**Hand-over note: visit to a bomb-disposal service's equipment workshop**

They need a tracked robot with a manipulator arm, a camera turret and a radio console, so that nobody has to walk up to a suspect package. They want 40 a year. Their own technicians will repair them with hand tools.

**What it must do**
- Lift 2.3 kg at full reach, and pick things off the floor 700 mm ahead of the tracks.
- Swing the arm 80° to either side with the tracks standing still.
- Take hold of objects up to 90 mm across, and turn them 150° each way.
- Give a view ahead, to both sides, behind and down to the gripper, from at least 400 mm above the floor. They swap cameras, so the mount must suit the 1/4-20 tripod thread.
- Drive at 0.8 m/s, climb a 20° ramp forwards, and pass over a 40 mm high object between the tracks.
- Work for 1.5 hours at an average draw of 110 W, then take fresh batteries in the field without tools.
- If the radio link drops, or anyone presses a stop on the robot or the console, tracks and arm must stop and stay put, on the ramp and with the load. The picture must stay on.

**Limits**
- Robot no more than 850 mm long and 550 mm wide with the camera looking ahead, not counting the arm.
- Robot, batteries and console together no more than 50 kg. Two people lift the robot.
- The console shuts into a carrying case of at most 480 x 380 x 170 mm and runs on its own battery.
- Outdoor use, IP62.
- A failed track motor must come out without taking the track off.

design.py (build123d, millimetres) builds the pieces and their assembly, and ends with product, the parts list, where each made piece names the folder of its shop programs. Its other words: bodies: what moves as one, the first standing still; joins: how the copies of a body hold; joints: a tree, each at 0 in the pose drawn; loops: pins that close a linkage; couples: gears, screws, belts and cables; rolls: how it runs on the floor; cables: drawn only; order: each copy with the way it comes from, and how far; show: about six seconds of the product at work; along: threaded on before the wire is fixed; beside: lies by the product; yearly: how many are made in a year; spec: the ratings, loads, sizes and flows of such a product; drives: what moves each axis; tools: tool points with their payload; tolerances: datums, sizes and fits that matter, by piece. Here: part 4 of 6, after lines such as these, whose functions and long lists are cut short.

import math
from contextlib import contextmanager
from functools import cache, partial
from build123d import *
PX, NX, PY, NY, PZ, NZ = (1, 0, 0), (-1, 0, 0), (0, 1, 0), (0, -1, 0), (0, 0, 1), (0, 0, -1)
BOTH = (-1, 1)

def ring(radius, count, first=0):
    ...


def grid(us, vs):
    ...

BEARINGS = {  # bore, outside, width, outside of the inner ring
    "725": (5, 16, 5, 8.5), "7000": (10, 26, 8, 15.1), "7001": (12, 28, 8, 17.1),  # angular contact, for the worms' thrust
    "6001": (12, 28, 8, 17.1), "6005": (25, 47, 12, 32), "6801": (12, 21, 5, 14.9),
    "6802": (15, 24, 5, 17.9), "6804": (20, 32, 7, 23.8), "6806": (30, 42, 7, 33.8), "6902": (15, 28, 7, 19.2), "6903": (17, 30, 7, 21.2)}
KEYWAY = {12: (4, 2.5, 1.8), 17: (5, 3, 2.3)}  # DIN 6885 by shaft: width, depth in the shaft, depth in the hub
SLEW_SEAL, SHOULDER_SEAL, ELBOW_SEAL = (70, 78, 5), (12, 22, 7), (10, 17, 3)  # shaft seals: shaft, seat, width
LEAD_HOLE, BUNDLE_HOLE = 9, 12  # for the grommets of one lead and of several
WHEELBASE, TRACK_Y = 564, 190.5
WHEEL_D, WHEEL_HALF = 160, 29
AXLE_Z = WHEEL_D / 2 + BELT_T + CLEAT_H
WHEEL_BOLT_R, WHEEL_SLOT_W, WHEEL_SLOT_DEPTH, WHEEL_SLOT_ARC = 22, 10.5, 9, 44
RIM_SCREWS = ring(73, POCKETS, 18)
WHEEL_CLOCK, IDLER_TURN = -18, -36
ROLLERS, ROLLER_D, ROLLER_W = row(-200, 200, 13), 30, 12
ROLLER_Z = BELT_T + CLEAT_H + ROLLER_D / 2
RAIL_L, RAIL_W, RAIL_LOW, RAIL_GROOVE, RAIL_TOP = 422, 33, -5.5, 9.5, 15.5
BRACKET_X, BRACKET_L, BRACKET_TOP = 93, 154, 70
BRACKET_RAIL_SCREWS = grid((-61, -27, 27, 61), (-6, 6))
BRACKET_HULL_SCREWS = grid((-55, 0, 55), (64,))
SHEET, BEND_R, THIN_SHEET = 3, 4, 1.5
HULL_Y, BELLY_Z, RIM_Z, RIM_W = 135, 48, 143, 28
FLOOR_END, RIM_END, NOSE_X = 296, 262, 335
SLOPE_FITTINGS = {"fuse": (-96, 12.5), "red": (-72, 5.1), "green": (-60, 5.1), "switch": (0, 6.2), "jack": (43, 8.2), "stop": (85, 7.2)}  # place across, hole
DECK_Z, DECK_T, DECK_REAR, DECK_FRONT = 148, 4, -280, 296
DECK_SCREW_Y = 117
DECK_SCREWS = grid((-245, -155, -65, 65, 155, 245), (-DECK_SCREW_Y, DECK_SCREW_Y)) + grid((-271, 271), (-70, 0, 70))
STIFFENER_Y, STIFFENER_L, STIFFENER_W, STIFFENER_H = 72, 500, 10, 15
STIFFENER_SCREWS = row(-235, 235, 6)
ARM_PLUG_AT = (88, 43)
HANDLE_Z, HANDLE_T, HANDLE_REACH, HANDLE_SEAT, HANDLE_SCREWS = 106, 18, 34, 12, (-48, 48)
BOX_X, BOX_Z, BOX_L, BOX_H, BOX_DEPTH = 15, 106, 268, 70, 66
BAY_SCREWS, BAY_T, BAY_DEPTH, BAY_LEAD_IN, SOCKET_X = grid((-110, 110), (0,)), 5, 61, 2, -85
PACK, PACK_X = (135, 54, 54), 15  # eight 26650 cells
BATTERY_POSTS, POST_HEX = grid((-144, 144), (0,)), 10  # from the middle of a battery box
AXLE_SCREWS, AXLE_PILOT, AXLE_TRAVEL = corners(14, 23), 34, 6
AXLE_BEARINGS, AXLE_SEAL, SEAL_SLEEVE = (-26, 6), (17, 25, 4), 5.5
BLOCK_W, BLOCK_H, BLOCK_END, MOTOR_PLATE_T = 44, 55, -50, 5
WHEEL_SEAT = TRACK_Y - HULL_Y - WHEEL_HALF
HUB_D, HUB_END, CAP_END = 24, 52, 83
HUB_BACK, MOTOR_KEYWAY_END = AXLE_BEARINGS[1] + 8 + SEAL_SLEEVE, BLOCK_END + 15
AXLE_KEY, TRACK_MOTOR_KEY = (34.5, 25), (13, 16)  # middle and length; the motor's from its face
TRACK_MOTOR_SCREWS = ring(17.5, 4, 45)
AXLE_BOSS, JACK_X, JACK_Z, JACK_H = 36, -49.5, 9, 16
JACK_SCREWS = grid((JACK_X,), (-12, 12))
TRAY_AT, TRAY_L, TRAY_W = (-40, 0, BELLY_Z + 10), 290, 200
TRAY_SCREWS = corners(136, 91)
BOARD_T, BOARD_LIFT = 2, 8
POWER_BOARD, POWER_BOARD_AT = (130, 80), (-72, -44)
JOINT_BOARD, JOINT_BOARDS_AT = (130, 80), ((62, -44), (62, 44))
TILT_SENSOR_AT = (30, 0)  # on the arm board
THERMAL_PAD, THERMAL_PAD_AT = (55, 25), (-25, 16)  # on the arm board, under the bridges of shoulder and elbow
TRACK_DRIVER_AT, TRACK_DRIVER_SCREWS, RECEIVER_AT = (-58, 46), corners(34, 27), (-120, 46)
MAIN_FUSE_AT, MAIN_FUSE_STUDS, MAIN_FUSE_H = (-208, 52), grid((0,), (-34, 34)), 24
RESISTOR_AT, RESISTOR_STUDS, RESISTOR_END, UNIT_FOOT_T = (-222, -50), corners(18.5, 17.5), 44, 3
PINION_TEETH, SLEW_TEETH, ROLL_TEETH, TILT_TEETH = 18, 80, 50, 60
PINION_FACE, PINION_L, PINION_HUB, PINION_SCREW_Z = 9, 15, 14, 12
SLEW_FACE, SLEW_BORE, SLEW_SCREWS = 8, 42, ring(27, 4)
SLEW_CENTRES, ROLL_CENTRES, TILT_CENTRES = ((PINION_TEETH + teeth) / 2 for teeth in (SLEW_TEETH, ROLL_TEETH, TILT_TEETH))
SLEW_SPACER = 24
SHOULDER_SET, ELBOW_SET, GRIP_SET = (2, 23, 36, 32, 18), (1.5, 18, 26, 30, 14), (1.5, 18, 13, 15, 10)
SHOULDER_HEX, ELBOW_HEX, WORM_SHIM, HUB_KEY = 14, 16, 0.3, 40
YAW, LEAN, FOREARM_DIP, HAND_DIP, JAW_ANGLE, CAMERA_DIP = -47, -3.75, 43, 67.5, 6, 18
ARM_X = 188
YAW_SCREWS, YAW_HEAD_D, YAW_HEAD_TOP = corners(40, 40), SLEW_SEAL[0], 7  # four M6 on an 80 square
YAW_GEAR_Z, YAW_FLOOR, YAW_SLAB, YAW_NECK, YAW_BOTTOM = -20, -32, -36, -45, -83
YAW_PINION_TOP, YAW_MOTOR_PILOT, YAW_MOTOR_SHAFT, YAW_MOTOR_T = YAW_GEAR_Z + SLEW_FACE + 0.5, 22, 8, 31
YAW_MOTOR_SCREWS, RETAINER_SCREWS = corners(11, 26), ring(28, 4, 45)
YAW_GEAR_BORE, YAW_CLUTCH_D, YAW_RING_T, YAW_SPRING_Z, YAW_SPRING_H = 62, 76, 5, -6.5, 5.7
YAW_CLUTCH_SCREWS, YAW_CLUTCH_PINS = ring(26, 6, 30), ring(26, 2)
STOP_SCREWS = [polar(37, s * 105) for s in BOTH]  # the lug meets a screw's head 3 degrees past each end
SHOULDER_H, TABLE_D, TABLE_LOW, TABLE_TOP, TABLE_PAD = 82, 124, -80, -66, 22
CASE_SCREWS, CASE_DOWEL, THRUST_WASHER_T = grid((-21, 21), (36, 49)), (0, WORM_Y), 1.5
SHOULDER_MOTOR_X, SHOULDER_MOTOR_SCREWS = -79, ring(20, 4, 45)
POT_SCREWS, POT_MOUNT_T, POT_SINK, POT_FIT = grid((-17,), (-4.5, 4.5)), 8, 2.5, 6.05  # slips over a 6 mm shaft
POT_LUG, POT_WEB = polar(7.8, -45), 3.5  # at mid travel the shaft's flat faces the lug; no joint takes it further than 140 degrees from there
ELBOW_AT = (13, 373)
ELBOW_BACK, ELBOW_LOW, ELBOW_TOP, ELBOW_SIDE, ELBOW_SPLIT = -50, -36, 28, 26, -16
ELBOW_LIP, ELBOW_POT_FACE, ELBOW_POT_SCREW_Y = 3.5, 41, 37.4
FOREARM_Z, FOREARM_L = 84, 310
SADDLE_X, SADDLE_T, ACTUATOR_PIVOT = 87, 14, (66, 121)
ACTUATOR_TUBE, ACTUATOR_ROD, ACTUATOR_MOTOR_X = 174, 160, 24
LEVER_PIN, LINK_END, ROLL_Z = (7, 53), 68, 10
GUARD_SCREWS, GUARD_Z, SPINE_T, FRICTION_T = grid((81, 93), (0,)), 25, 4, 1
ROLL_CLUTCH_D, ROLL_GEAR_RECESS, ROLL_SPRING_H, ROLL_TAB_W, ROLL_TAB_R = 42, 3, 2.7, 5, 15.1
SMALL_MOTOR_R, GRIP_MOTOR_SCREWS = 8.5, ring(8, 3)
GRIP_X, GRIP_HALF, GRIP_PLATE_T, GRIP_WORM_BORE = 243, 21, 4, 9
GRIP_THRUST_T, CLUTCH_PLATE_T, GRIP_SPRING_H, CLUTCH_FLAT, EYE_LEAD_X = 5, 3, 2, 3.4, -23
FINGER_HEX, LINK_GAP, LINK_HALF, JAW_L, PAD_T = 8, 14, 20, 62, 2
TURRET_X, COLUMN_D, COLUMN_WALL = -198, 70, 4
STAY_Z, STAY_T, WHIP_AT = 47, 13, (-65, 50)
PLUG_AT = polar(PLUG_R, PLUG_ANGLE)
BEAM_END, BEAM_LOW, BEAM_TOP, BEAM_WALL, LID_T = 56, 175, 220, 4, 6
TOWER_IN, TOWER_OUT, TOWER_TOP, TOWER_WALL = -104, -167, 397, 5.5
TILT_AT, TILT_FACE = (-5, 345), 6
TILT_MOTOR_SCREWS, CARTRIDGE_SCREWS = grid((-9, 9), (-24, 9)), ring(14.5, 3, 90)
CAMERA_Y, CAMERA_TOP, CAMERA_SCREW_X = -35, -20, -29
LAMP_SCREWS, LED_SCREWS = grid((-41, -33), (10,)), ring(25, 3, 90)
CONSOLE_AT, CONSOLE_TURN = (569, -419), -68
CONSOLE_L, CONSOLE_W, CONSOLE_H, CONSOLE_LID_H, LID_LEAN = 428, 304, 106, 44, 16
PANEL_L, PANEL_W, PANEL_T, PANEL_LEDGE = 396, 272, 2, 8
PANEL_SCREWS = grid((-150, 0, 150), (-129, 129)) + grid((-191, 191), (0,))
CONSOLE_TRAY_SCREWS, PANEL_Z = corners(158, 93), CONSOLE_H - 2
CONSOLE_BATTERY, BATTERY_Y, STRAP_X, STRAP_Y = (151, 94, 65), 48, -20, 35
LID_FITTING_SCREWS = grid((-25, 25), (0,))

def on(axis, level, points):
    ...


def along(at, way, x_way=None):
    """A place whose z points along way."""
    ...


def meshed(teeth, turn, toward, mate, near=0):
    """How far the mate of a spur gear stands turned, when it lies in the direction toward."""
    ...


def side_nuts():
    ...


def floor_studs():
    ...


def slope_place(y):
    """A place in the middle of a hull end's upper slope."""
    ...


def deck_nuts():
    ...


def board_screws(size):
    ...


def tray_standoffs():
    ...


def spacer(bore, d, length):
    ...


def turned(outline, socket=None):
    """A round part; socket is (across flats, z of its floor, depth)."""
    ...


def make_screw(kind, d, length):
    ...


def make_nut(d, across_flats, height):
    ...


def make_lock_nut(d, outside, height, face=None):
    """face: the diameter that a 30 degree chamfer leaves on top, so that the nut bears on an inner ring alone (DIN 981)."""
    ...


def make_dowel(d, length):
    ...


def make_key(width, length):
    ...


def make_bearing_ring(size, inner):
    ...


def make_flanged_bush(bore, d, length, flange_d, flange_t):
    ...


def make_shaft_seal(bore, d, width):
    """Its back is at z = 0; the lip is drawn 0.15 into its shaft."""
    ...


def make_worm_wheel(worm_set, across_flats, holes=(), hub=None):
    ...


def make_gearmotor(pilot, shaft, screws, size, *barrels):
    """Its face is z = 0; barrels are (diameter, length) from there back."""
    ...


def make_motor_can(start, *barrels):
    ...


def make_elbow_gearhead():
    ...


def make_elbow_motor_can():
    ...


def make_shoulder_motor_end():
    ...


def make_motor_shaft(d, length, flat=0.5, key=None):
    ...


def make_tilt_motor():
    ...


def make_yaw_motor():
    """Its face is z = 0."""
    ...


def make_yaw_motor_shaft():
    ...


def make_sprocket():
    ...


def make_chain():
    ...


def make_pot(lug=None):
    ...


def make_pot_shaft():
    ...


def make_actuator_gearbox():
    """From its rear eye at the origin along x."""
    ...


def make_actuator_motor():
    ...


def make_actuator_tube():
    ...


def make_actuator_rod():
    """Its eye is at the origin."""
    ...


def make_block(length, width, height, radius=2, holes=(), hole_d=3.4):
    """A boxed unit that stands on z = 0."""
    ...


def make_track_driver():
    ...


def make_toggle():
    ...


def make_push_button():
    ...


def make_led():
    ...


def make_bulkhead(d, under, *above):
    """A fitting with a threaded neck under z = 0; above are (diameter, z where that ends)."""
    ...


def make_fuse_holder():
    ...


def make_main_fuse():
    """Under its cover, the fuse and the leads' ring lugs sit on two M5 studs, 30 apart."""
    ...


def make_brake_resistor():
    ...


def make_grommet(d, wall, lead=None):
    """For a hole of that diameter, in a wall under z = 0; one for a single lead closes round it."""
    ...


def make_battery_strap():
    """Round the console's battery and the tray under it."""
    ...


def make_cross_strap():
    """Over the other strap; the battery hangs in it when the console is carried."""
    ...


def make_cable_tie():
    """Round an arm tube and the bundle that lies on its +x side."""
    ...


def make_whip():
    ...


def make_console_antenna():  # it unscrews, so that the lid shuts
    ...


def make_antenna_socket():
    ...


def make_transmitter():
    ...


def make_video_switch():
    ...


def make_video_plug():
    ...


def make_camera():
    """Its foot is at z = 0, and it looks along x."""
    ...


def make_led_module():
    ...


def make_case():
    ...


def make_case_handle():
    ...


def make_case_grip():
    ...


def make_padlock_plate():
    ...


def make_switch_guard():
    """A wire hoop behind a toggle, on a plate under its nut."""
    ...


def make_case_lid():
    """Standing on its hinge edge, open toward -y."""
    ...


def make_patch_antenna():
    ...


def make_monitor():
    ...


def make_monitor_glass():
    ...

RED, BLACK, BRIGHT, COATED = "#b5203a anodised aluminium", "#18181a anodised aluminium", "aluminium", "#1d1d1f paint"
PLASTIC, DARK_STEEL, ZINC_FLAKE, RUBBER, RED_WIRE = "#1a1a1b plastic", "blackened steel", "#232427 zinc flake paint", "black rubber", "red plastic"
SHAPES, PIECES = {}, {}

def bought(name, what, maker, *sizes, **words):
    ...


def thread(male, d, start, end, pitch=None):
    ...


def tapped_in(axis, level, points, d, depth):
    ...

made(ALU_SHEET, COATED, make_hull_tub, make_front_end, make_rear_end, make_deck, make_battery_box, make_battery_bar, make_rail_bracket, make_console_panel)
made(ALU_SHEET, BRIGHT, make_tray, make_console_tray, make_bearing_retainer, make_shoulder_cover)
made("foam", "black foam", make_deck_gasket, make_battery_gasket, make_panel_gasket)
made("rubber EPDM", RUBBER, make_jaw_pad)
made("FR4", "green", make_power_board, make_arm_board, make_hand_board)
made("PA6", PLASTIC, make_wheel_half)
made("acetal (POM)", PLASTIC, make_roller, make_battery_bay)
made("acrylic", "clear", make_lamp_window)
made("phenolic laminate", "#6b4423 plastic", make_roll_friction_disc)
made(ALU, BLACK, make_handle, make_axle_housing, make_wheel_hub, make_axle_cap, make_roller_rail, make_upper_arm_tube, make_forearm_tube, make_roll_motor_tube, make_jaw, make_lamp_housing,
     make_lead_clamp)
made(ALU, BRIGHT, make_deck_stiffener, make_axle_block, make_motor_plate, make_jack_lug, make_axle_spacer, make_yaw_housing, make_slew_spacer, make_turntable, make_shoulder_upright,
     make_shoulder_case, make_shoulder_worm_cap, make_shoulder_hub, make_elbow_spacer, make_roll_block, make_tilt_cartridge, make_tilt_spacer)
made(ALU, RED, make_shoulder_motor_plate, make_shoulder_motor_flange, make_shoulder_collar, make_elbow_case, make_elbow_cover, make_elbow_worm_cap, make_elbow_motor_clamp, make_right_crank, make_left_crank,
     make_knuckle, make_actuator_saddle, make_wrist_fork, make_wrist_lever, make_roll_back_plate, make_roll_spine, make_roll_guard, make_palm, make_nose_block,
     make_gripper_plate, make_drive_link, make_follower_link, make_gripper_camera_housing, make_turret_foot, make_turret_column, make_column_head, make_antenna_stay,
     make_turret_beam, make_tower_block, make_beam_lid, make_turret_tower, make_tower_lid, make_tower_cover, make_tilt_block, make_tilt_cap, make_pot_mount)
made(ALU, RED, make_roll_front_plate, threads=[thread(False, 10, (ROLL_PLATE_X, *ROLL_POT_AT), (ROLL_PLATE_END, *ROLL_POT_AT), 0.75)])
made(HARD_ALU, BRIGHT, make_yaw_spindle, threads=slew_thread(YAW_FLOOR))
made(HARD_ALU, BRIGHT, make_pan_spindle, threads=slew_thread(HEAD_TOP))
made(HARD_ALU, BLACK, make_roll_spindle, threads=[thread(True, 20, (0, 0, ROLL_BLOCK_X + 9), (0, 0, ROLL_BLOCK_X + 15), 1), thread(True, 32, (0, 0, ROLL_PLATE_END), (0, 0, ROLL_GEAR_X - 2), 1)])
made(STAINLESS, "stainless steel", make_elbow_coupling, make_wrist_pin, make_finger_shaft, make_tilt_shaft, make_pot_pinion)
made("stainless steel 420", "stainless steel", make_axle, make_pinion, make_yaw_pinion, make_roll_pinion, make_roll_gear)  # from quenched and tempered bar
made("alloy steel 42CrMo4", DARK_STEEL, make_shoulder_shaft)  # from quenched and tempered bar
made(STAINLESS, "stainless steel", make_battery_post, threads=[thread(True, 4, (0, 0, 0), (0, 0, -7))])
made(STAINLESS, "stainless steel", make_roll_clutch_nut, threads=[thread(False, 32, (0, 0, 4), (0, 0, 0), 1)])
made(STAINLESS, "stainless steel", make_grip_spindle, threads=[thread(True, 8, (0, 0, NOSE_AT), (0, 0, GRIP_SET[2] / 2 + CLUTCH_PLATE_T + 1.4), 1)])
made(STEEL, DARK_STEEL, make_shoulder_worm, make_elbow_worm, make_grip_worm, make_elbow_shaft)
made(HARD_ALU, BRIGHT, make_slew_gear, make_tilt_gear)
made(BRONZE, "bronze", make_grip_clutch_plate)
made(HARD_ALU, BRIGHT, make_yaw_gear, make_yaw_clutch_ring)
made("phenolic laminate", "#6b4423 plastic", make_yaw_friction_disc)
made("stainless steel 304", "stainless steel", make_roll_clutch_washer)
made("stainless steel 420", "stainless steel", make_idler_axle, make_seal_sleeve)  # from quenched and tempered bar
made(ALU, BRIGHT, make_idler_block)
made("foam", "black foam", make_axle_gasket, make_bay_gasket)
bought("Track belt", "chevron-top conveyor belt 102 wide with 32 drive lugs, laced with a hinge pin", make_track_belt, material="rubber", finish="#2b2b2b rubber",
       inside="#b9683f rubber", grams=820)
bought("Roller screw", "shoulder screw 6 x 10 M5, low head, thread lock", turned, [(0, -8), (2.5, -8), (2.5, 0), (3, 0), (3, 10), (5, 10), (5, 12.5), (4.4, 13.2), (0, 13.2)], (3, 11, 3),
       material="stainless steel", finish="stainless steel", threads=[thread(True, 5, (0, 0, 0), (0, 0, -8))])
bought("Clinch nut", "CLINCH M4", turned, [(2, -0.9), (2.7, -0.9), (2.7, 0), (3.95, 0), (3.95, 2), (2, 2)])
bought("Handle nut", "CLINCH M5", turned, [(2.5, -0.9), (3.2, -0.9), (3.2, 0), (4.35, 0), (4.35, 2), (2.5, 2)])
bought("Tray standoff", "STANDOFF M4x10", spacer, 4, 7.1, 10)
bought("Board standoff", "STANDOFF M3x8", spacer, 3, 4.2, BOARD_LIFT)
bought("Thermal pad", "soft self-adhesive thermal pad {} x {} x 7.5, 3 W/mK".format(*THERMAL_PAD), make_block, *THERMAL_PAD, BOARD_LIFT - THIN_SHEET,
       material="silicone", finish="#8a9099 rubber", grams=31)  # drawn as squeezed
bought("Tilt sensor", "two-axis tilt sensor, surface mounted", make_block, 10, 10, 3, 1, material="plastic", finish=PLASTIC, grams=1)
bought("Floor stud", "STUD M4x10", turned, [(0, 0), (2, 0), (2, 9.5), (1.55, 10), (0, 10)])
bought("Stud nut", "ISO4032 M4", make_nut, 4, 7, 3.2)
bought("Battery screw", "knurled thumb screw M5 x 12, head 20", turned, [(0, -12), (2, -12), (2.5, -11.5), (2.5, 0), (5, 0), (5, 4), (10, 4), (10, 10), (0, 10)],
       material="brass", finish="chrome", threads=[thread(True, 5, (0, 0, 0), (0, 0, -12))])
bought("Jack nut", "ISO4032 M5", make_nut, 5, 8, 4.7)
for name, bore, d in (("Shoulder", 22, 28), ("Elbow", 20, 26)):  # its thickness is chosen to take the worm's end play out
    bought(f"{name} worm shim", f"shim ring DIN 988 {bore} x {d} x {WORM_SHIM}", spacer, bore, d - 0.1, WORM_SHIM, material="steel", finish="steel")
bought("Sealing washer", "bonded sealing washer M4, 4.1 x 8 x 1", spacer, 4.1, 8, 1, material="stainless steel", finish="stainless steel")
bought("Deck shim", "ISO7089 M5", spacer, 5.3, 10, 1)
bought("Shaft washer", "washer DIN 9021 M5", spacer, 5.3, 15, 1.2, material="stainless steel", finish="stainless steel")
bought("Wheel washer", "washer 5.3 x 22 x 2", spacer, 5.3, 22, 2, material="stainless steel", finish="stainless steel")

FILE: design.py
bought("Spindle nut", "bearing lock nut KM5, M25 x 1.5, thread lock", make_lock_nut, 25, 38, 7, material="steel", finish="steel", threads=[thread(False, 25, (0, 0, 7), (0, 0, 0), 1.5)])
bought("Roll nut", "bearing lock nut KM4, M20 x 1, thread lock", make_lock_nut, 20, 32, 6, 26, material="steel", finish="steel", threads=[thread(False, 20, (0, 0, 6), (0, 0, 0), 1)])
bought("Grip clutch nut", "slotted round nut M8 x 1, thread lock", make_lock_nut, 8, 16, 4, material="steel", finish="steel", threads=[thread(False, 8, (0, 0, 4), (0, 0, 0), 1)])
bought("Grip clutch spring", "stack of 2 disc springs DIN 2093 A 16, 8.2 x 16 x 0.9, in parallel, 2.15 free, 1420 N at 1.97", spacer, 8.2, 16, GRIP_SPRING_H, material="spring steel",
       finish="steel")  # drawn as fitted, and flat
bought("Roll clutch spring", "nested wave spring 17-7PH, 33.7 x 40.7, 4 turns of 0.45 with 4 waves, 4 free, 500 N at 2.7", spacer, 33.7, 40.7, ROLL_SPRING_H, material="spring steel",
       finish="steel")  # 970 MPa, and 0.9 short of solid; drawn as fitted, and flat
bought("Yaw clutch spring", "stack of 8 disc springs DIN 2093, 4.2 x 10 x 0.6, in series, 6.8 free, 380 N at 5.7", spacer, 4.2, 10, YAW_SPRING_H, material="spring steel",
       finish="steel")  # drawn as fitted, and as one
for name, sizes in (("Axle seal", AXLE_SEAL), ("Slew seal", SLEW_SEAL), ("Shoulder worm seal", SHOULDER_SEAL), ("Elbow worm seal", ELBOW_SEAL)):
    bought(name, "rotary shaft lip seal NBR {} x {} x {}".format(*sizes), make_shaft_seal, *sizes, material="rubber NBR", finish=RUBBER)
for name, sizes in (("Shoulder", (SHOULDER_SET, SHOULDER_HEX, ring(19, 6, 30))), ("Elbow", (ELBOW_SET, ELBOW_HEX)), ("Finger", (GRIP_SET, FINGER_HEX, (), (7, 2 * LINK_GAP - 0.2)))):
    bought(f"{name} wheel", "throated worm wheel, module {0}, {3} teeth, {4} wide, for a worm of {1}, hexagon bore {5}".format(*sizes[0], sizes[1]), make_worm_wheel, *sizes,
           material="bronze", finish="bronze")  # centrifugally cast CuSn12Ni, greased
bought("Shoulder bush", "flanged plain bearing 17 x 19 x 9, steel backed, PTFE lined", make_flanged_bush, 17.02, 19.03, 8, 25, 0.9, material="steel", finish="bronze")
bought("Shoulder thrust washer", "thrust washer 18 x 32 x 1.5, steel backed, PTFE lined", spacer, 18, 32, THRUST_WASHER_T, material="steel", finish="bronze")
bought("Yaw pinion bush", "plain bearing 8 x 10 x 6, steel backed, PTFE lined", spacer, 8.05, 10.03, 6, material="steel", finish="bronze")
bought("Grip thrust bearing", "thrust ball bearing F9-17M, 9 x 17 x 5", spacer, GRIP_WORM_BORE, 17, GRIP_THRUST_T, material="steel", finish="steel")  # its rings drawn as one
bought("Pot spacer", "round spacer 3.2 x 6 x 15", spacer, 3.2, 6, ELBOW_POT_FACE - ELBOW_SIDE, material="aluminium", finish="aluminium")
bought("Blanking plug", "rubber blanking plug for a 5 mm hole", make_bulkhead, 5.1, BEAM_WALL, (7, 1), material="rubber", finish=RUBBER)
bought("Wrist bush", "sintered bronze bush 10 x 14 x 9", spacer, 10, 14.03, 8.9, material="bronze", finish="bronze")
bought("Finger bush", "flanged bronze bush 6 x 8 x 4", make_flanged_bush, 6, 8.03, 4, 12, 0.8, material="bronze", finish="bronze")
bought("Tilt motor bush", "flanged bush 6 x 10 x 3, steel backed", make_flanged_bush, 6.06, 10.03, 3, 13, 0.9, material="steel", finish="stainless steel")
bought("Sprocket", "sprocket for ANSI 25 chain, 30 teeth, bore 10", make_sprocket, material="steel", finish=DARK_STEEL, threads=[thread(False, 6, (12, 0, 6), (5, 0, 6))])
bought("Shoulder chain", "roller chain ANSI 25, 6.35 mm pitch, 62 links", make_chain, material="steel", finish=DARK_STEEL, grams=55)
bought("Pot nut", "panel nut M10 x 0.75, 12 across flats", make_nut, 10, 12, 2, material="brass", finish="chrome", threads=[thread(False, 10, (0, 0, 2), (0, 0, 0))])
# The roll's potentiometer is screwed in with thread lock, and stands at mid travel when its pinion is meshed
for name, what, lug in (("Pot", "single-turn potentiometer 10k, 340 degrees, with locating lug, IP65", POT_LUG), ("Roll pot", "five-turn potentiometer 10k, IP65", None)):
    bought(name, what, make_pot, lug, material="plastic", finish="#1e6fd0 plastic", grams=18, threads=[thread(True, 10, (0, 0, 0), (0, 0, -8), 0.75)])
    bought(f"{name} shaft", what, make_pot_shaft, material="stainless steel", finish="stainless steel", grams=4)


def gearmotor(name, what, grams, finish, pilot, shaft, screws, size, *barrels):
    bought(f"{name} gearmotor", what, make_gearmotor, pilot, shaft[0], screws, size, *barrels, material="steel", finish=finish, grams=grams,
           threads=tapped_in("Z", 0, screws, size, -2.4 * size))
    bought(f"{name} motor shaft", what, make_motor_shaft, *shaft, material="steel", finish="steel", grams=round(0.006 * shaft[0] ** 2 * (shaft[1] + 5)))
    return what


gearmotor("Track", "planetary gear motor 42 mm 24 V 150 W, 66:1, 8.5 N m at 105 rpm, with keyed shaft, 0.4 N m power-off brake and suppressor", 1050, "steel", 24,
          (12, 22, 0, TRACK_MOTOR_KEY), TRACK_MOTOR_SCREWS, 4, (42, 70), (40, 72), (38, 18))
YAW_MOTOR = "worm gear motor 24 V 25 W, 290:1, 3 N m at 24 rpm, self-locking, with cross-drilled shaft, encoder and suppressor"
bought("Yaw gearmotor", YAW_MOTOR, make_yaw_motor, material="steel", finish="steel", grams=360)
bought("Yaw motor shaft", YAW_MOTOR, make_yaw_motor_shaft, material="steel", finish="steel", grams=12)
SHOULDER_MOTOR = gearmotor("Shoulder", "planetary gear motor 52 mm 24 V 60 W, 66:1, 6 N m at 66 rpm, with 0.2 N m power-off brake and suppressor, IP65",
                           520, "#101012 paint", 26, (10, 22, 1), SHOULDER_MOTOR_SCREWS, 5, (52, 82))
bought("Shoulder motor can", SHOULDER_MOTOR, make_motor_can, 82, (51, 46), (49.5, 2), (51, 28), material="steel", finish="#484d54 paint", grams=560)
bought("Shoulder motor end", SHOULDER_MOTOR, make_shoulder_motor_end, material="aluminium", finish="aluminium", grams=35)
ELBOW_MOTOR = gearmotor("Elbow", "planetary gear motor 36 mm 24 V 45 W, 66:1, 3.3 N m at 90 rpm, with 0.1 N m power-off brake and suppressor, IP65",
                        170, "stainless steel", 14, (8, 14, 1), [], 3, (32, 40))
SHAPES["Elbow gearmotor"] = make_elbow_gearhead
bought("Elbow motor can", ELBOW_MOTOR, make_elbow_motor_can, material="steel", finish="#202226 paint", grams=340)
bought("Elbow motor end", ELBOW_MOTOR, make_motor_can, 142, (33, 2), (14, 2), material="aluminium", finish="aluminium", grams=6)
gearmotor("Roll", "planetary gear motor 25 mm 24 V 10 W, 172:1, 1.3 N m at 42 rpm, with 0.02 N m power-off brake and suppressor", 150, "steel", 9, (6, 24), ring(SMALL_MOTOR_R, 2), 3,
          (25, 34), (24.4, 42), (22, 20))
PAN_MOTOR = gearmotor("Pan", "planetary gear motor 25 mm 24 V 3 W, 246:1, 0.6 N m at 22 rpm, with encoder and suppressor, IP65", 70, "steel", 9, (6, 21), ring(SMALL_MOTOR_R, 2), 3, (25, 50))
bought("Pan motor can", PAN_MOTOR, make_motor_can, 50, (25, 48), material="steel", finish="#202226 paint", grams=70)
gearmotor("Grip", "planetary gear motor 22 mm 24 V 9 W, 246:1, 1.3 N m at 30 rpm, with 0.02 N m power-off brake and suppressor", 135, "steel", 9, (4, 12.2), GRIP_MOTOR_SCREWS, 2,
          (22, 36), (21.6, 36), (21, 20))
TILT_MOTOR = "worm gear motor 24 V 3 W, 300:1, 0.9 N m at 17 rpm, self-locking, with encoder and suppressor"
bought("Tilt gearmotor", TILT_MOTOR, make_tilt_motor, material="steel", finish="steel", grams=160, threads=tapped_in("Z", -22, TILT_MOTOR_SCREWS, 3, 8))
bought("Tilt motor shaft", TILT_MOTOR, make_motor_shaft, 6, 40.5, material="steel", finish="steel", grams=10)
ACTUATOR = "linear actuator 24 V, 400 N, 85 stroke, 14 mm/s, self-locking lead screw, end switches, IP65"
bought("Actuator", ACTUATOR, make_actuator_gearbox, material="aluminium", finish="aluminium", grams=90,
       threads=[thread(False, 20, (44, 0, 0), (38, 0, 0), 1), thread(False, 20, (ACTUATOR_MOTOR_X, 0, 17), (ACTUATOR_MOTOR_X, 0, 13), 1)])
bought("Actuator motor", ACTUATOR, make_actuator_motor, material="steel", finish="#101012 paint", grams=170, threads=[thread(True, 20, (0, 0, 17), (0, 0, 13), 1)])
bought("Actuator tube", ACTUATOR, make_actuator_tube, material="aluminium", finish=BLACK, grams=80, threads=[thread(True, 20, (0, 0, 44), (0, 0, 38), 1)])
bought("Actuator rod", ACTUATOR, make_actuator_rod, material="stainless steel", finish="chrome", grams=60)

bought("Battery pack", "LiFePO4 battery pack 25.6 V 3.3 Ah, 30 A, with protection board and thermistor", make_block, *PACK, 8, material="plastic", finish="#2050a0 plastic", grams=680)
bought("Battery socket", "sealed keyed two-pole power socket 30 A, panel mount", make_bulkhead, 18, 18, (21, 2), material="plastic", finish="yellow plastic", grams=12,
       threads=[thread(True, 18, (0, 0, 0), (0, 0, -18), 1)])
bought("Socket nut", "thin bulkhead nut M18 x 1", make_nut, 18, 22, 4, material="plastic", finish=PLASTIC, threads=[thread(False, 18, (0, 0, 4), (0, 0, 0), 1)])
bought("Track driver", "dual brushed motor driver 24 V 2 x 25 A, two radio pulse inputs, adjustable current limit, two brake outputs with a supply input of their own, "
       "isolated 12 V enable input, shorts the motors on loss of pulses or enable", make_track_driver, material="aluminium", finish=BLACK, grams=96)
bought("Receiver", "radio receiver 5 V, 24 channels on one serial line, channels 1 and 2 also on servo pulse outputs, no pulses in failsafe, coaxial antenna feed",
       make_block, 30, 52, 15, material="plastic", finish=PLASTIC, grams=25)
bought("Toggle switch", "sealed toggle switch 28 V 6 A", make_toggle, material="brass", finish="chrome", grams=5, threads=[thread(True, 6, (0, 0, -3), (0, 0, 5), 0.75)])
bought("Stop button", "sealed latching stop button, normally closed, 28 V 3 A", make_push_button, material="plastic", finish="red plastic", grams=4,
       threads=[thread(True, 7, (0, 0, -3), (0, 0, 3), 0.75)])
for size, across_flats in ((6, 8), (7, 10)):
    bought(f"Switch nut M{size}", f"switch nut M{size} x 0.75", make_nut, size, across_flats, 2, material="brass", finish="chrome", threads=[thread(False, size, (0, 0, 2), (0, 0, 0), 0.75)])
bought("Red lamp", "LED 5", make_led, finish="red plastic")
bought("Green lamp", "LED 5", make_led, finish="green plastic")
bought("Charge jack", "JACK 5.5x2.1", turned, [(0, -13), (3.25, -13), (3.25, -8), (4, -8), (4, 0), (5, 0), (5, 2), (2.8, 2), (2.8, -6), (0, -6)], finish="chrome")
bought("Jack socket nut", "ISO4035 M8x1", make_nut, 8, 13, 4)
WHIP = "whip antenna with bulkhead base, 50 ohm"
NECK = [thread(True, 12, (0, 0, 0), (0, 0, -11), 1)]
bought("Main fuse", "bolt-down MIDI fuse 50 A 58 V, in a covered holder for 200 A", make_main_fuse, material="plastic", finish=PLASTIC, grams=40)
bought("Brake resistor", "aluminium-housed wirewound resistor 4.7 ohm, size HS100, for short braking pulses", make_brake_resistor, material="aluminium", finish="brass", grams=115)
bought("Fuse holder", "sealed panel fuse holder 10 A with cartridge fuse 5 x 20, 2 A slow", make_fuse_holder, material="plastic", finish=PLASTIC, grams=14, threads=NECK)
bought("Antenna base", WHIP, make_bulkhead, 12, 11, (18, 4), (10, 10), (15, 30), material="brass", finish=PLASTIC, grams=30, threads=NECK)
bought("Turret plug", "sealed keyed circular plug and socket, 17 poles", make_bulkhead, 12, 11, (16, 8), (18, 22), material="plastic", finish="#1e6fd0 plastic", grams=14, threads=NECK)
bought("Antenna socket", "antenna socket 50 ohm, bulkhead", make_antenna_socket, material="brass", finish="chrome", grams=22, threads=NECK + tapped_in("Z", 30, [(0, 0)], 6, -10))
bought("Bulkhead nut", "thin bulkhead nut M12 x 1", make_nut, 12, 15, 3, material="brass", finish="chrome", threads=[thread(False, 12, (0, 0, 3), (0, 0, 0), 1)])
bought("Whip antenna", WHIP, make_whip, material="spring steel", finish="#18181a plastic", grams=25, flexible=True)
bought("Whip sleeve", WHIP, spacer, 3.6, 6, 90, material="plastic", finish="white plastic")
bought("Cable tie", "cable tie 3.5 x 150", make_cable_tie, material="PA6", finish=PLASTIC, flexible=True)
bought("Arm plug", "sealed keyed circular plug and socket, 30 poles, 4 A", make_bulkhead, 18, 14, (24, 2), (19, 10), material="plastic", finish=PLASTIC, grams=25,
       threads=[thread(True, 18, (0, 0, 0), (0, 0, -14), 1)])
bought("Jack cap", "rubber dust cap for a 5.5 mm jack", turned, [(0, -3), (2.85, -3), (2.85, 2), (5, 2), (5, 3.5), (0, 3.5)], material="rubber", finish=RUBBER)
bought("Bundle bush", "rubber cable bush for a 12 mm hole", make_flanged_bush, 8.5, BUNDLE_HOLE + 0.1, 6, 14, 1, material="rubber", finish=RUBBER)
bought("Lead bush", "rubber cable bush for a 6 mm hole", make_flanged_bush, 3.6, 6.1, 3, 8, 1, material="rubber", finish=RUBBER)
bought("Battery strap", "hook-and-loop strap 20 x 500", make_battery_strap, material="PA6", finish=PLASTIC, flexible=True)
bought("Cross strap", "hook-and-loop strap 20 x 400", make_cross_strap, material="PA6", finish=PLASTIC, flexible=True)
bought("Video transmitter", "video transmitter 12 V 5 W with rod antenna, IP65", make_transmitter, material="aluminium", finish="#1d1d1f paint", grams=190)
bought("Video switch", "two-way video switch 12 V with select input, IP65", make_video_switch, material="plastic", finish="#1d1d1f paint", grams=40)
CAMERA = "zoom camera 12 V 4 W with zoom control input and booted plug, IP65"
bought("Camera", CAMERA, make_camera, material="plastic", finish="#e6e6dc plastic", grams=300, threads=[thread(False, 6.35, (CAMERA_SCREW_X, 0, 0), (CAMERA_SCREW_X, 0, -9), 1.27)])
bought("Camera lens", CAMERA, make_motor_can, 0, (38, 2), material="glass", finish="#101820 plastic", grams=8)
bought("Camera plug", CAMERA, make_motor_can, 0, (14, 10), (10, 8), (12, 8), material="brass", finish="chrome", grams=15)
bought("Video plug", CAMERA, make_video_plug, material="plastic", finish="white plastic")
bought("Camera screw", "cap screw 1/4-20 x 1/2", turned, [(0, -12.7), (3.175, -12.7), (3.175, 0), (4.75, 0), (4.75, 6.3), (0, 6.3)], (4.7, 3, 4), material="stainless steel",
       finish="stainless steel", threads=[thread(True, 6.35, (0, 0, 0), (0, 0, -12.7), 1.27)])
bought("Lamp module", "flood lamp module 12 V 4 W, seven LEDs", make_led_module, material="aluminium", finish="white plastic", grams=35, threads=tapped_in("X", 0, LED_SCREWS, 3, 7))
bought("Gripper camera", "bullet camera 14 mm 12 V 1 W, IP65", make_motor_can, 0, (10, 3), (14, 23), material="aluminium", finish=BLACK, grams=10)

CASE = "hard carrying case 428 x 304 x 150"
bought("Console case", CASE, make_case, material="PP", finish="#202022 plastic", grams=1500,
       threads=tapped_in("Z", PANEL_Z - PANEL_T, PANEL_SCREWS, 4, -10) + tapped_in("Z", 13, CONSOLE_TRAY_SCREWS, 4, -9))
bought("Console lid", CASE, make_case_lid, material="PP", finish="#202022 plastic", grams=800)
bought("Console handle", CASE, make_case_handle, material="PP", finish="#202022 plastic", grams=50)
bought("Console grip", CASE, make_case_grip, material="rubber", finish="#4a4c50 rubber", grams=30)
bought("Padlock plate", CASE, make_padlock_plate, material="stainless steel", finish="stainless steel")
bought("Switch guard", "wire guard for a 6 mm toggle", make_switch_guard, material="stainless steel", finish="chrome")
MONITOR = "video monitor 5.6 inch 12 V 6 W"
bought("Monitor", MONITOR, make_monitor, material="plastic", finish="#b8bcc2 plastic", grams=380, threads=tapped_in("Y", 0, LID_FITTING_SCREWS, 4, -7.5))
bought("Monitor glass", MONITOR, make_monitor_glass, material="glass", finish="#27406e plastic", grams=25)
bought("Patch antenna", "patch antenna 50 ohm", make_patch_antenna, material="plastic", finish="#1b140e plastic", grams=40, threads=tapped_in("Y", 0, LID_FITTING_SCREWS, 4, -7.5))
STICK = "two-axis joystick 5k"
bought("Stick base", STICK, make_bulkhead, 30, 34, (44, 3), (26, 6), (15, 9), material="plastic", finish=PLASTIC, grams=45, threads=[thread(True, 30, (0, 0, 0), (0, 0, -12), 1)])
bought("Stick", STICK, turned, [(0, 9), (2.5, 9), (2.5, 15), (4.5, 22), (4.5, 33), (3, 35), (0, 35)], material="aluminium", finish="stainless steel", grams=5)
bought("Stick nut", "panel nut M30 x 1", make_lock_nut, 30, 38, 4, material="plastic", finish=PLASTIC, threads=[thread(False, 30, (0, 0, 4), (0, 0, 0), 1)])
bought("Console antenna", "rod antenna 50 ohm with M6 stud", make_console_antenna, material="brass", finish=PLASTIC, grams=35, threads=[thread(True, 6, (0, 0, 0), (0, 0, -8))])
bought("Console battery", "sealed lead battery 12 V 7 Ah", make_block, *CONSOLE_BATTERY, material="plastic", finish=PLASTIC, grams=2100)
bought("Console fuse", "in-line fuse holder with blade fuse 5 A", make_block, 36, 14, 16, material="plastic", finish=PLASTIC, grams=12)
bought("Command radio", "radio control transmitter 12 V, 24 channels", make_block, 70, 110, 28, material="plastic", finish=PLASTIC, grams=160)
bought("Video receiver", "video receiver 12 V", make_block, 70, 90, 24, material="aluminium", finish=BLACK, grams=150)


# ---------------------------------------------------------------- Putting it together

PLACES, BODIES, JOINS, JOINTS, COUPLES, LOOPS, DRIVES, ORDER = {}, {}, [], [], [], [], [], []
benches = [ORDER]
CAP, BUTTON, SUNK, SET, HEX, TAPPING = "ISO4762", "ISO7380", "ISO10642", "ISO4026", "ISO4017", "TAPPING"
SCREW_NAMES = {CAP: "Cap screw", BUTTON: "Button screw", SUNK: "Countersunk screw", SET: "Set screw", HEX: "Hexagon screw", TAPPING: "Rim screw"}
LOCKED = {(CAP, 4, 6), (CAP, 4, 10), (CAP, 4, 25), (CAP, 5, 18), (CAP, 5, 55), (CAP, 6, 16), (BUTTON, 4, 10), (BUTTON, 5, 12), (BUTTON, 5, 14), (BUTTON, 5, 40), (BUTTON, 6, 25)}  # short grips, plastic, shaft ends, running gear
HERE = Location()


@contextmanager
def bench(name):
    """What is put inside it is built aside, and goes in later as @name."""
    steps = []
    benches.append(steps)
    yield "@" + name
    benches.pop()
    ORDER.append({"group": name, "steps": steps})


def join(how, first, *others):
    JOINS.extend([first, other, how] for other in others)


class Body:
    """What moves as one, and a frame in which its pieces are placed."""

    def __init__(self, name, frame):
        self.name, self.frame = name, frame
        BODIES.setdefault(name, [])

    def at(self, place):
        return Body(self.name, self.frame * place)

    def point(self, point=(0, 0, 0)):
        return [round(v, 4) for v in (self.frame * Pos(*point)).position]

    def way(self, way):
        return [round(v, 6) for v in (self.frame * Pos(*way)).position - self.frame.position]

    def joint(self, name, place=HERE, axis=PZ, kind="hinge", **words):
        """A new body on a joint at the origin of that place."""
        body = Body(name, self.frame * place)
        JOINTS.append({"name": name, "type": kind, "on": self.name, "moves": name, "at": body.point(), "axis": body.way(axis), **words})
        return body

    def place(self, piece, place=HERE):
        PLACES.setdefault(piece, []).append(self.frame * place)
        BODIES[self.name].append(copy := f"{piece}-{len(PLACES[piece])}")
        return copy

    def step(self, copies, way=None, travel=0, then=(), **words):
        """then: further moves on the way out, in the product's own frame."""
        copies = [copies] if isinstance(copies, str) else list(copies)
        if then:
            words["path"] = [[travel * v for v in self.way(way)], *map(list, then)]
        elif way:
            words |= {"from": self.way(way), "travel": travel}
        benches[-1].append({"put": copies, **words})
        return copies

    def put(self, piece, place=HERE, way=None, travel=0, **words):
        return self.step(self.place(piece, place), way, travel, **words)[0]

    def many(self, piece, points, way, travel, lying=None, **words):
        """Copies that stand along lying, or along the way that they come from."""
        return self.step([self.place(piece, along(point, lying or way)) for point in points], way, travel, **words)

    def screws(self, kind, d, length, points, way, **words):
        size = f"{d}x{length}" if kind == TAPPING else f"M{d}x{length}"
        lock = " with thread lock" * (kind == SET or (kind, d, length) in LOCKED)
        name = bought(f"{SCREW_NAMES[kind]} {size}{lock}", f"{kind} {size}", make_screw, kind, d, length, finish=ZINC_FLAKE if kind in (CAP, SET) else "stainless steel")
        return self.many(name, points, way, length + 2, **words)

    def set_screw(self, d, length, flat, z):
        """A set screw along +x whose tip bears on a flat at that distance from the z axis."""
        return self.screws(SET, d, length, [(flat + length, 0, z)], PX)[0]

    def dowel(self, d, length, start, axis, tight_in, way=None, travel=None, hardened=False):
        if hardened:
            name = bought(f"Hardened pin {d}x{length}", f"hardened dowel pin ISO 8734, {d} x {length}", make_dowel, d, length, material="steel", finish="steel")
        else:
            name = bought(f"Pin {d}x{length}", f"ISO2338 {d}x{length}", make_dowel, d, length, finish="stainless steel")
        join("press", pin := self.put(name, along(start, axis), way or axis, travel or length + 2), *tight_in)
        return pin

    def key(self, shaft, middle, length):
        width, depth, _ = KEYWAY[shaft]
        name = bought(f"Key {width}x{length}", f"parallel key DIN 6885 A {width} x {width} x {length}", make_key, width, length, material="steel", finish="steel")
        return self.put(name, Pos(shaft / 2 - depth, 0, middle), PX, 2 * depth)

    def bearing(self, size, shaft, start, axis, way, travel):
        """A ball bearing from start along axis: its outer ring is on this body, its inner ring on the body shaft."""
        kind = "angular contact" if size[0] == "7" else "sealed" if size in ("6001", "6806") else None
        what = f"{kind} ball bearing {size}, " + " x ".join(map(str, BEARINGS[size][:3])) if kind else f"BEARING {size}"
        words = {"material": "steel", "finish": "steel"} if kind else {}
        rings = [body.place(bought(f"Bearing {size} {side} ring", what, make_bearing_ring, size, side == "inner", **words), along(start, axis))
                 for side, body in (("outer", self), ("inner", Body(shaft.name, self.frame)))]
        return self.step(rings, way, travel)

    def motor(self, name, shaft, place, *parts, way=None, travel=0):
        """A gearmotor at that place, with its output in the frame of the body shaft."""
        copies = [self.place(f"{name} gearmotor", place), shaft.place(f"{name} motor shaft"), *(self.place(part, place) for part in parts)]
        return self.step(copies, way, travel)[:2]


def fit_pinion(shaft, z, hub_first, piece="Pinion"):
    """A pinion on a 6 mm shaft that points along z; z is where its toothed end lies."""
    on_shaft = shaft.at(Pos(0, 0, z) * Rot(180 * hub_first, 0, 0))
    pinion = on_shaft.put(piece, HERE, NZ if hub_first else PZ, 45)
    on_shaft.set_screw(4, 4, 2.5, PINION_SCREW_Z)
    return pinion


def worm_place(wheel, worm_set, middle, axis):
    """Where a worm stands so that its groove takes the teeth of the wheel at that place."""
    plane = Plane(wheel)
    out = (Vector(middle) - plane.origin).normalized()
    angle = math.degrees(math.atan2(out.dot(plane.y_dir), out.dot(plane.x_dir)))
    return along(middle, axis, -out) * Rot(0, 0, math.copysign(1, plane.z_dir.cross(out).dot(Vector(axis))) * angle * worm_set[3])


def screwed_in(worm, worm_set):
    return {"lead": round(math.pi * worm_set[0], 4), "at": worm.point()}


def gears(follows, drive, ratio, *between):
    COUPLES.append({"follows": follows.name, "drive": drive.name, "ratio": ratio, "between": list(between)})


def drive(body, by, rated, peak, speed, **words):
    DRIVES.append({"joint": body.name, "by": list(by), "rated": rated, "peak": peak, "speed": speed, **words})


def bulkhead(body, place, piece, wall):
    """A fitting through a wall, with its nut behind it."""
    site = body.at(place)
    site.put(piece, HERE, PZ, 20)
    site.put("Bulkhead nut", Pos(0, 0, -wall - 3), NZ, 16, **({"then": FROM_REAR} if body is rear else {}))


def fit_grommet(body, place, d, wall, lead=None):
    """A grommet that several leads share is sealed round them with silicone, as are the cable bushes in outer walls."""
    what = f"rubber grommet for a {d} mm hole in a {wall} mm wall" + (f", tight on a {lead} mm lead" if lead else "")
    name = bought(f"Grommet {d}x{wall}", what, make_grommet, d, wall, lead, material="rubber", finish=RUBBER)
    body.at(place).put(name, HERE, PZ, wall + 6)


def fit_switches(site, piece, size, points=((0, 0),), wall=SHEET, guard=None, **words):
    site.step([site.place(piece, Pos(*at, SHEET - wall)) for at in points], NZ, 20, **words)
    if guard:
        site.step([site.place(guard, Pos(*at, 0)) for at in points], PZ, 18)
    site.step([site.place(f"Switch nut M{size}", Pos(*at, (SHEET - wall) * bool(guard))) for at in points], PZ, 24)


def from_side(side):
    """The way out of the hull from under a side's rim."""
    return {"then": [side.way((0, 40, 0)), (0, 0, 110)]}


hull = Body("hull", HERE)
SIDES = {"right": hull, "left": hull.at(Rot(0, 0, 180))}
deck = hull.at(Pos(0, 0, DECK_Z))
tray = hull.at(Pos(*TRAY_AT))
rear = hull.at(Rot(0, 0, 180))
slope = {name: rear.at(slope_place(y)) for name, (y, _) in SLOPE_FITTINGS.items()}
FROM_REAR = [(0, 0, -12), (90, 0, 0), (0, 0, 110)]


def build_hull():
    tub = hull.put("Hull tub")
    front, back = hull.put("Front end", HERE, PX, 80), rear.put("Rear end", HERE, PX, 80)
    join("weld", tub, front, back)  # TIG, tight all round the ends and on along the eight relief slits; dressed flush on the sides and the rim
    under = RIM_Z - SHEET
    for side, end in zip(SIDES.values(), (front, back)):
        inward = {"then": [side.way((-60, 0, 0)), (0, 0, 110)]}
        join("press", tub, *side.many("Clinch nut", on("Z", under, [at for at in DECK_SCREWS if at[1] == -DECK_SCREW_Y]), NZ, 6, **from_side(side)))
        join("press", tub, *side.many("Clinch nut", on("Y", SHEET - HULL_Y, side_nuts()), PY, 6, **from_side(side)))
        join("press", end, *side.many("Clinch nut", on("Z", under, [at for at in DECK_SCREWS if at[0] > RIM_END]), NZ, 6, **inward))
        join("press", end, *side.many("Handle nut", on("X", NOSE_X - SHEET, grid(HANDLE_SCREWS, (HANDLE_Z,))), NX, 6, then=[side.way((-90, 0, 0)), (0, 0, 110)]))
        side.put("Handle", Pos(NOSE_X, 0, HANDLE_Z), PX, 20)
        side.screws(CAP, 5, 18, on("X", NOSE_X + HANDLE_SEAT, grid(HANDLE_SCREWS, (HANDLE_Z,))), PX)
    join("press", tub, *hull.many("Tray standoff", on("Z", BELLY_Z, [(TRAY_AT[0] + x, y) for x, y in TRAY_SCREWS]), NZ, 14, PZ))
    join("press", tub, *hull.many("Floor stud", on("Z", BELLY_Z, floor_studs()), NZ, 14, PZ))
    bulkhead(rear, slope_place(SLOPE_FITTINGS["fuse"][0]), "Fuse holder", SHEET)
    for name, piece in (("red", "Red lamp"), ("green", "Green lamp")):
        join("glue", back, slope[name].put(piece, Pos(0, 0, -SHEET - 1), NZ, 10, then=FROM_REAR))
    fit_switches(slope["switch"], "Toggle switch", 6, then=FROM_REAR)
    fit_switches(slope["stop"], "Stop button", 7, then=FROM_REAR)
    jack = slope["jack"].put("Charge jack", HERE, PZ, 16)
    slope["jack"].put("Jack socket nut", Pos(0, 0, -SHEET - 4), NZ, 14, then=FROM_REAR)
    join("press", jack, slope["jack"].put("Jack cap", HERE, PZ, 8))

def build_axle(side, end, x):
    """An axle with its wheel; the right track is driven at the rear and the left at the front. Gives the turning body and the wheel's halves."""
    driven = x < 0
    fixed = SIDES[side].at(along((x, -HULL_Y, AXLE_Z), NY, PX))
    wheel = fixed.joint(f"{side} {end}", Rot(0, 0, 0 if driven else IDLER_TURN), PZ if side == "left" else NZ)
    inner, outer = AXLE_BEARINGS
    with bench(f"{wheel.name} axle") as axle_unit:
        housing = fixed.put("Axle housing")
        join("press", housing, fixed.put("Axle seal", along((0, 0, HUB_BACK - 1), NZ), PZ, 8))
        fixed.bearing("6001", wheel, (0, 0, outer), PZ, NZ, 45)
        wheel.put("Axle spacer", Pos(0, 0, inner + 8), NZ, 40)
        fixed.bearing("6001", wheel, (0, 0, inner), PZ, NZ, 12)
        wheel.put("Axle" if driven else "Idler axle", HERE, NZ, 85)
        wheel.put("Seal sleeve", Pos(0, 0, outer + 8), PZ, 42)
        wheel.key(12, *AXLE_KEY)
        fixed.put("Axle gasket", HERE, NZ, 55)
    with bench(f"{wheel.name} block") as unit:
        if driven:
            face = Pos(0, 0, BLOCK_END - MOTOR_PLATE_T)
            drive(wheel, fixed.motor("Track", wheel.at(face), face), 8.5, 20, 630, brake=True)
            wheel.at(face).key(12, *TRACK_MOTOR_KEY)
            fixed.put("Motor plate", Pos(0, 0, BLOCK_END), PZ, 30)
            fixed.screws(SUNK, 4, 12, on("Z", BLOCK_END, TRACK_MOTOR_SCREWS), PZ)
        fixed.put("Axle block" if driven else "Idler block", HERE, PZ, 30)
        if driven:
            fixed.screws(CAP, 4, 14, on("Z", BLOCK_END - MOTOR_PLATE_T, AXLE_SCREWS), NZ)  # tightened with the axle unit pushed on, which centres the motor
    fixed.step(unit, path=[fixed.way(v) for v in ((0, 0, -5), (90 if driven else -90, 0, 0), (0, 0, -21), (0, 110, 0))])
    fixed.step(axle_unit, PZ, 55)
    fixed.many("Sealing washer", on("Z", 5, AXLE_SCREWS), PZ, 6)
    fixed.screws(HEX, 4, 20, on("Z", 6, AXLE_SCREWS), PZ)  # with the battery box off, a short spanner reaches them behind the wheel
    if not driven:
        with bench(f"{wheel.name} jack") as unit:
            fixed.put("Jack lug", Pos(JACK_X, 0, 0))
            fixed.put("Jack nut", along((JACK_X - 5, 0, JACK_Z), NX), NX, 10)
            fixed.screws(HEX, 5, 50, [(-AXLE_BOSS / 2 - 50, 0, JACK_Z)], NX)
        fixed.step(unit, path=[fixed.way(v) for v in ((-4, 0, 0), (0, 0, 60))])
        fixed.screws(CAP, 4, 22, on("Z", JACK_H, JACK_SCREWS), PZ)
    with bench(f"{wheel.name} wheel") as unit:
        wheel.put("Wheel hub")
        rim = wheel.at(Pos(0, 0, WHEEL_SEAT + WHEEL_HALF) * Rot(0, 0, WHEEL_CLOCK))
        halves = [rim.put("Wheel half", Rot(180, 0, 0), PZ, 40), rim.put("Wheel half", HERE, PZ, 40)]
        rim.screws(CAP, 5, 55, on("Z", WHEEL_HALF - WHEEL_SLOT_DEPTH, ring(WHEEL_BOLT_R, 3)), PZ)
        for face in (rim, rim.at(Rot(180, 0, 0))):
            face.screws(TAPPING, 3.5, 38, on("Z", WHEEL_HALF - 3, RIM_SCREWS[::2]), PZ)
    wheel.step(unit, PZ, 45)
    wheel.put("Axle cap", HERE, PZ, 40)
    wheel.screws(BUTTON, 5, 40, [(0, 0, CAP_END - 3.5)], PZ)
    return wheel, halves


def build_track(side):
    body = SIDES[side]
    (sprocket, driver), (idler, follower) = build_axle(side, "track", -WHEELBASE / 2), build_axle(side, "idler", WHEELBASE / 2)
    rail = body.at(Pos(0, -TRACK_Y, ROLLER_Z))
    with bench(f"{side} rail") as unit:
        rail.put("Roller rail")
        body.step([body.place("Rail bracket", Pos(s * BRACKET_X, -HULL_Y, 0)) for s in BOTH], PZ, 20)
        rail.screws(BUTTON, 4, 10, [(s * BRACKET_X + x, y, RAIL_TOP + SHEET) for s in BOTH for x, y in BRACKET_RAIL_SCREWS], PZ)
        for name, way in (("outer", NY), ("inner", PY)):
            points = on("Y", way[1] * RAIL_W / 2, grid(ROLLERS, (0,)))
            rail.step([rail.joint(f"{side} {name} roller {k + 1}", along(point, way)).place("Roller", Pos(0, 0, 0.2)) for k, point in enumerate(points)], way, 20)
            rail.many("Roller screw", points, way, 24)
    body.step(unit, NY, 120)
    body.screws(BUTTON, 4, 10, [(s * BRACKET_X + x, -HULL_Y - SHEET, z) for s in BOTH for x, z in BRACKET_HULL_SCREWS], NY)
    bay = body.at(Pos(BOX_X, -HULL_Y, BOX_Z))
    with bench(f"{side} bay") as unit:
        bay.put("Battery bay")
        bay.put("Battery gasket", HERE, NY, BAY_DEPTH)
        bay.put("Bay gasket", HERE, PY, 6)
    bay.step(unit, NY, 20)
    bay.screws(BUTTON, 4, 10, on("Y", -BAY_T, BAY_SCREWS), NY)
    bay.put("Battery socket", along((SOCKET_X, -BAY_T, 0), NY), NY, 42)
    bay.put("Socket nut", along((SOCKET_X, SHEET, 0), PY), PY, 10, **from_side(body))
    bay.many("Battery post", on("Y", 0, BATTERY_POSTS), NY, 10)  # with thread lock
    belt = hull.put("Track belt", Pos(0, TRACK_Y if side == "left" else -TRACK_Y, AXLE_Z), in_place="opened")  # laid round the wheels with the idler slack, and closed by its pin
    COUPLES.extend({"follows": idler.name, "drive": sprocket.name, "between": list(halves), "belt": belt} for halves in zip(follower, driver))
    return [[sprocket.name, *driver], [idler.name, *follower]]


def build_battery_box(side):
    bay = SIDES[side].at(Pos(BOX_X, -HULL_Y, BOX_Z))
    with bench(f"{side} battery") as unit:
        box = bay.put("Battery box")
        join("weld", box, bay.put("Battery bar", HERE, NY, 6))
        join("glue", box, bay.put("Battery pack", along((PACK_X, THIN_SHEET - BOX_DEPTH, 0), PY, PX), PY, 70))  # on foam tape
    bay.step(unit, NY, 125)
    bay.many("Battery screw", on("Y", -BOX_DEPTH - SHEET, BATTERY_POSTS), NY, 14)


def build_tray():
    floor = hull.at(Pos(0, 0, BELLY_Z + SHEET))
    for piece, at in (("Main fuse", MAIN_FUSE_AT), ("Brake resistor", RESISTOR_AT)):  # the hull's floor is the resistor's heat sink
        floor.put(piece, Pos(*at, 0), PZ, 110)
    floor.many("Stud nut", on("Z", UNIT_FOOT_T, floor_studs()), PZ, 110)
    with bench("tray") as unit:
        plate = tray.put("Tray")
        join("press", plate, *tray.many("Board standoff", on("Z", 0, tray_standoffs()), NZ, 12, PZ))
        join("glue", plate, tray.at(Pos(*JOINT_BOARDS_AT[0], THIN_SHEET)).put("Thermal pad", Pos(*THERMAL_PAD_AT, 0), PZ, 20))
        for piece, at, screws, top in (("Power board", POWER_BOARD_AT, board_screws(POWER_BOARD), BOARD_T), ("Track driver", TRACK_DRIVER_AT, TRACK_DRIVER_SCREWS, 4),
                                       *((name, at, board_screws(JOINT_BOARD), BOARD_T) for name, at in zip(("Arm board", "Hand board"), JOINT_BOARDS_AT))):
            site = tray.at(Pos(*at, BOARD_LIFT))
            site.put(piece, HERE, PZ, 20)
            site.screws(BUTTON, 3, 8 if top == BOARD_T else 10, on("Z", top, screws), PZ)
        join("glue", "Arm board-1", tray.at(Pos(*JOINT_BOARDS_AT[0], BOARD_LIFT + BOARD_T)).put("Tilt sensor", Pos(*TILT_SENSOR_AT, 0), PZ, 20))  # and soldered
        join("glue", plate, tray.put("Receiver", Pos(*RECEIVER_AT, THIN_SHEET), PZ, 20))  # on foam tape
    tray.step(unit, PZ, 110)
    tray.screws(BUTTON, 4, 8, on("Z", THIN_SHEET, TRAY_SCREWS), PZ)


def slew_bearings(fixed, housing, turning, top):
    low = top - SLEW_SPACER - 24
    join("press", housing, fixed.bearing("6005", turning, (0, 0, low), PZ, PZ, 75)[0])
    Body(turning.name, fixed.frame).put("Slew spacer", Pos(0, 0, low + 12), PZ, 60)
    join("press", housing, fixed.bearing("6005", turning, (0, 0, top - 12), PZ, PZ, 35)[0])
    return Pos(0, 0, low - 7)


arm_foot = deck.at(Pos(ARM_X, 0, 0))
yaw = arm_foot.joint("base yaw", Rot(0, 0, YAW), range=[-90 - YAW, 90 - YAW])
table = yaw.at(Pos(0, 0, SHOULDER_H))
upper_arm = table.joint("shoulder", Rot(0, LEAN, 0), PY, range=[-45, 98])
elbow = upper_arm.at(Pos(ELBOW_AT[0], 0, ELBOW_AT[1]))
forearm = elbow.joint("elbow", Rot(0, FOREARM_DIP - LEAN, 0), PY, range=[-110, 38])
wrist = forearm.at(Pos(FOREARM_L, 0, FOREARM_Z))
hand = wrist.joint("wrist pitch", Rot(0, HAND_DIP - FOREARM_DIP, 0), PY, range=[-72, 18])
push = Vector(hand.point((LEVER_PIN[0], 0, LEVER_PIN[1]))) - Vector(forearm.point((ACTUATOR_PIVOT[0], 0, ACTUATOR_PIVOT[1])))
actuator = forearm.joint("actuator", Pos(ACTUATOR_PIVOT[0], 0, ACTUATOR_PIVOT[1]) * Rot(0, push.get_angle(Vector(forearm.way(PZ))) - 90, 0), PY)
rod = actuator.joint("actuator rod", Pos(push.length, 0, 0), PX, "slide", range=[-66, 19])
roll_frame = hand.at(Pos(0, 0, ROLL_Z))
roll = roll_frame.joint("wrist roll", HERE, PX, range=[-180, 180])
gripper = roll.at(Pos(GRIP_X, 0, 0))
column = deck.at(Pos(TURRET_X, 0, 0))
pan = column.joint("camera pan", range=[-90, 180])  # the whip antenna stands in the last quarter of the turn
tilt_seat = pan.at(Pos(TILT_AT[0], TOWER_OUT - SHEET, TILT_AT[1]))
tilt = tilt_seat.joint("camera tilt", Rot(0, CAMERA_DIP, 0), PY, range=[-90 - CAMERA_DIP, 45 - CAMERA_DIP])
console = hull.at(Pos(*CONSOLE_AT, 0) * Rot(0, 0, CONSOLE_TURN))
console_lid = console.at(Pos(0, CONSOLE_W / 2 + 8, CONSOLE_H + 9) * Rot(-LID_LEAN, 0, 0))


def build_deck():
    face = Pos(-SLEW_CENTRES, 0, YAW_SLAB)
    shaft = arm_foot.joint("yaw pinion", face * Rot(0, 0, meshed(SLEW_TEETH, YAW, 180, PINION_TEETH)))
    with bench("yaw motor") as motor_unit:
        motor = arm_foot.motor("Yaw", shaft, face)
        on_shaft = shaft.at(Pos(0, 0, YAW_PINION_TOP - YAW_SLAB) * Rot(180, 0, 0))
        pinion = on_shaft.put("Yaw pinion", HERE, NZ, 30)
        on_shaft.dowel(3, PINION_HUB, (-PINION_HUB / 2, 0, PINION_SCREW_Z), PX, [pinion], hardened=True)
    with bench("yaw spindle") as spindle:
        head, under = yaw.put("Yaw spindle"), YAW_GEAR_Z - FRICTION_T
        for at in YAW_CLUTCH_PINS:
            yaw.dowel(4, 14, (*at, under - YAW_RING_T), PZ, [head], NZ, hardened=True)
        yaw.put("Yaw friction disc", Pos(0, 0, YAW_GEAR_Z + SLEW_FACE), NZ, 85)
        gear = yaw.put("Yaw gear", Pos(0, 0, YAW_GEAR_Z), NZ, 85)
        for piece in ("Yaw friction disc", "Yaw clutch ring"):
            yaw.put(piece, Pos(0, 0, under), NZ, 75)
        yaw.many("Yaw clutch spring", on("Z", YAW_SPRING_Z, YAW_CLUTCH_SCREWS), PZ, 16)
        yaw.screws(CAP, 4, 25, on("Z", YAW_SPRING_Z + YAW_SPRING_H, YAW_CLUTCH_SCREWS), PZ)  # drawn up evenly, until a torque wrench on the gear slips at 25 N m
    with bench("yaw drive") as unit:
        housing = arm_foot.put("Yaw housing")
        join("press", housing, arm_foot.put("Yaw pinion bush", Pos(-SLEW_CENTRES, 0, -DECK_T - 6), PZ, 10))
        arm_foot.step(motor_unit, NZ, 80)
        arm_foot.screws(CAP, 4, 40, [(x - SLEW_CENTRES, y, YAW_SLAB - YAW_MOTOR_T) for x, y in YAW_MOTOR_SCREWS], NZ)
        nut = slew_bearings(arm_foot, housing, yaw, YAW_FLOOR)
        arm_foot.put("Bearing retainer", Pos(0, 0, YAW_FLOOR), PZ, 25)
        arm_foot.screws(BUTTON, 3, 10, on("Z", YAW_FLOOR + SHEET, RETAINER_SCREWS), PZ)
        arm_foot.screws(CAP, 4, 6, on("Z", YAW_FLOOR, STOP_SCREWS), PZ)
        yaw.step(spindle, PZ, 90)
        yaw.put("Spindle nut", nut, NZ, 14)
    gears(shaft, yaw, -SLEW_TEETH / PINION_TEETH, pinion, gear)
    drive(yaw, motor, 12, 25, 32)  # 3 N m x 80 / 18 x 0.95, and twice that at the driver's 2.6 A; the motor's worm holds the arm on a side slope, up to the clutch's 25 N m
    with bench("deck") as lid:
        plate = deck.put("Deck")
        join("press", plate, *deck.many("Clinch nut", on("Z", -DECK_T, deck_nuts()), NZ, 6))
        deck.step([deck.place("Deck stiffener", Pos(0, s * STIFFENER_Y, -DECK_T)) for s in BOTH], NZ, 20)
        deck.screws(SUNK, 4, 12, on("Z", 0, grid(STIFFENER_SCREWS, (-STIFFENER_Y, STIFFENER_Y))), PZ)
        deck.step(unit, NZ, 35)
        arm_foot.screws(SUNK, 6, 20, on("Z", 0, YAW_SCREWS), PZ)
        join("press", plate, arm_foot.put("Slew seal", along((0, 0, SLEW_SEAL[2] - DECK_T), NZ), PZ, 14))
        deck.put("Arm plug", Pos(*ARM_PLUG_AT, 0), PZ, 16)
        deck.put("Socket nut", Pos(*ARM_PLUG_AT, -DECK_T - 4), NZ, 12)
        bulkhead(column, Pos(*PLUG_AT, 0), "Turret plug", DECK_T)
        bulkhead(column, Pos(*WHIP_AT, 0), "Antenna base", DECK_T)
    hull.put("Deck gasket", Pos(0, 0, RIM_Z), PZ, 20)
    hull.many("Deck shim", on("Z", RIM_Z, DECK_SCREWS), PZ, 6)
    deck.step(lid, PZ, 110)
    deck.screws(BUTTON, 4, 12, on("Z", 0, DECK_SCREWS), PZ)
    for side in SIDES:
        build_battery_box(side)


def fit_pot(site, turning, flat, screw=10):
    """A potentiometer whose mount lies at that site. Its shaft enters the joint's with its flat toward the set screw, and centres the mount before that is screwed down."""
    shaft = Body(turning.name, along(site.point((0, 0, POT_MOUNT_T)), site.way(PZ), turning.way(flat)))
    with bench(f"{turning.name} pot") as unit:
        site.put("Pot mount")
        site.step([site.place("Pot", Pos(0, 0, POT_MOUNT_T)), shaft.place("Pot shaft")], PZ, 26)
        site.put("Pot nut", Pos(0, 0, POT_MOUNT_T - POT_WEB - 2), NZ, 22)
    site.step(unit, PZ, 18)
    site.screws(CAP, 3, screw, on("Z", POT_MOUNT_T - POT_SINK, POT_SCREWS), PZ)
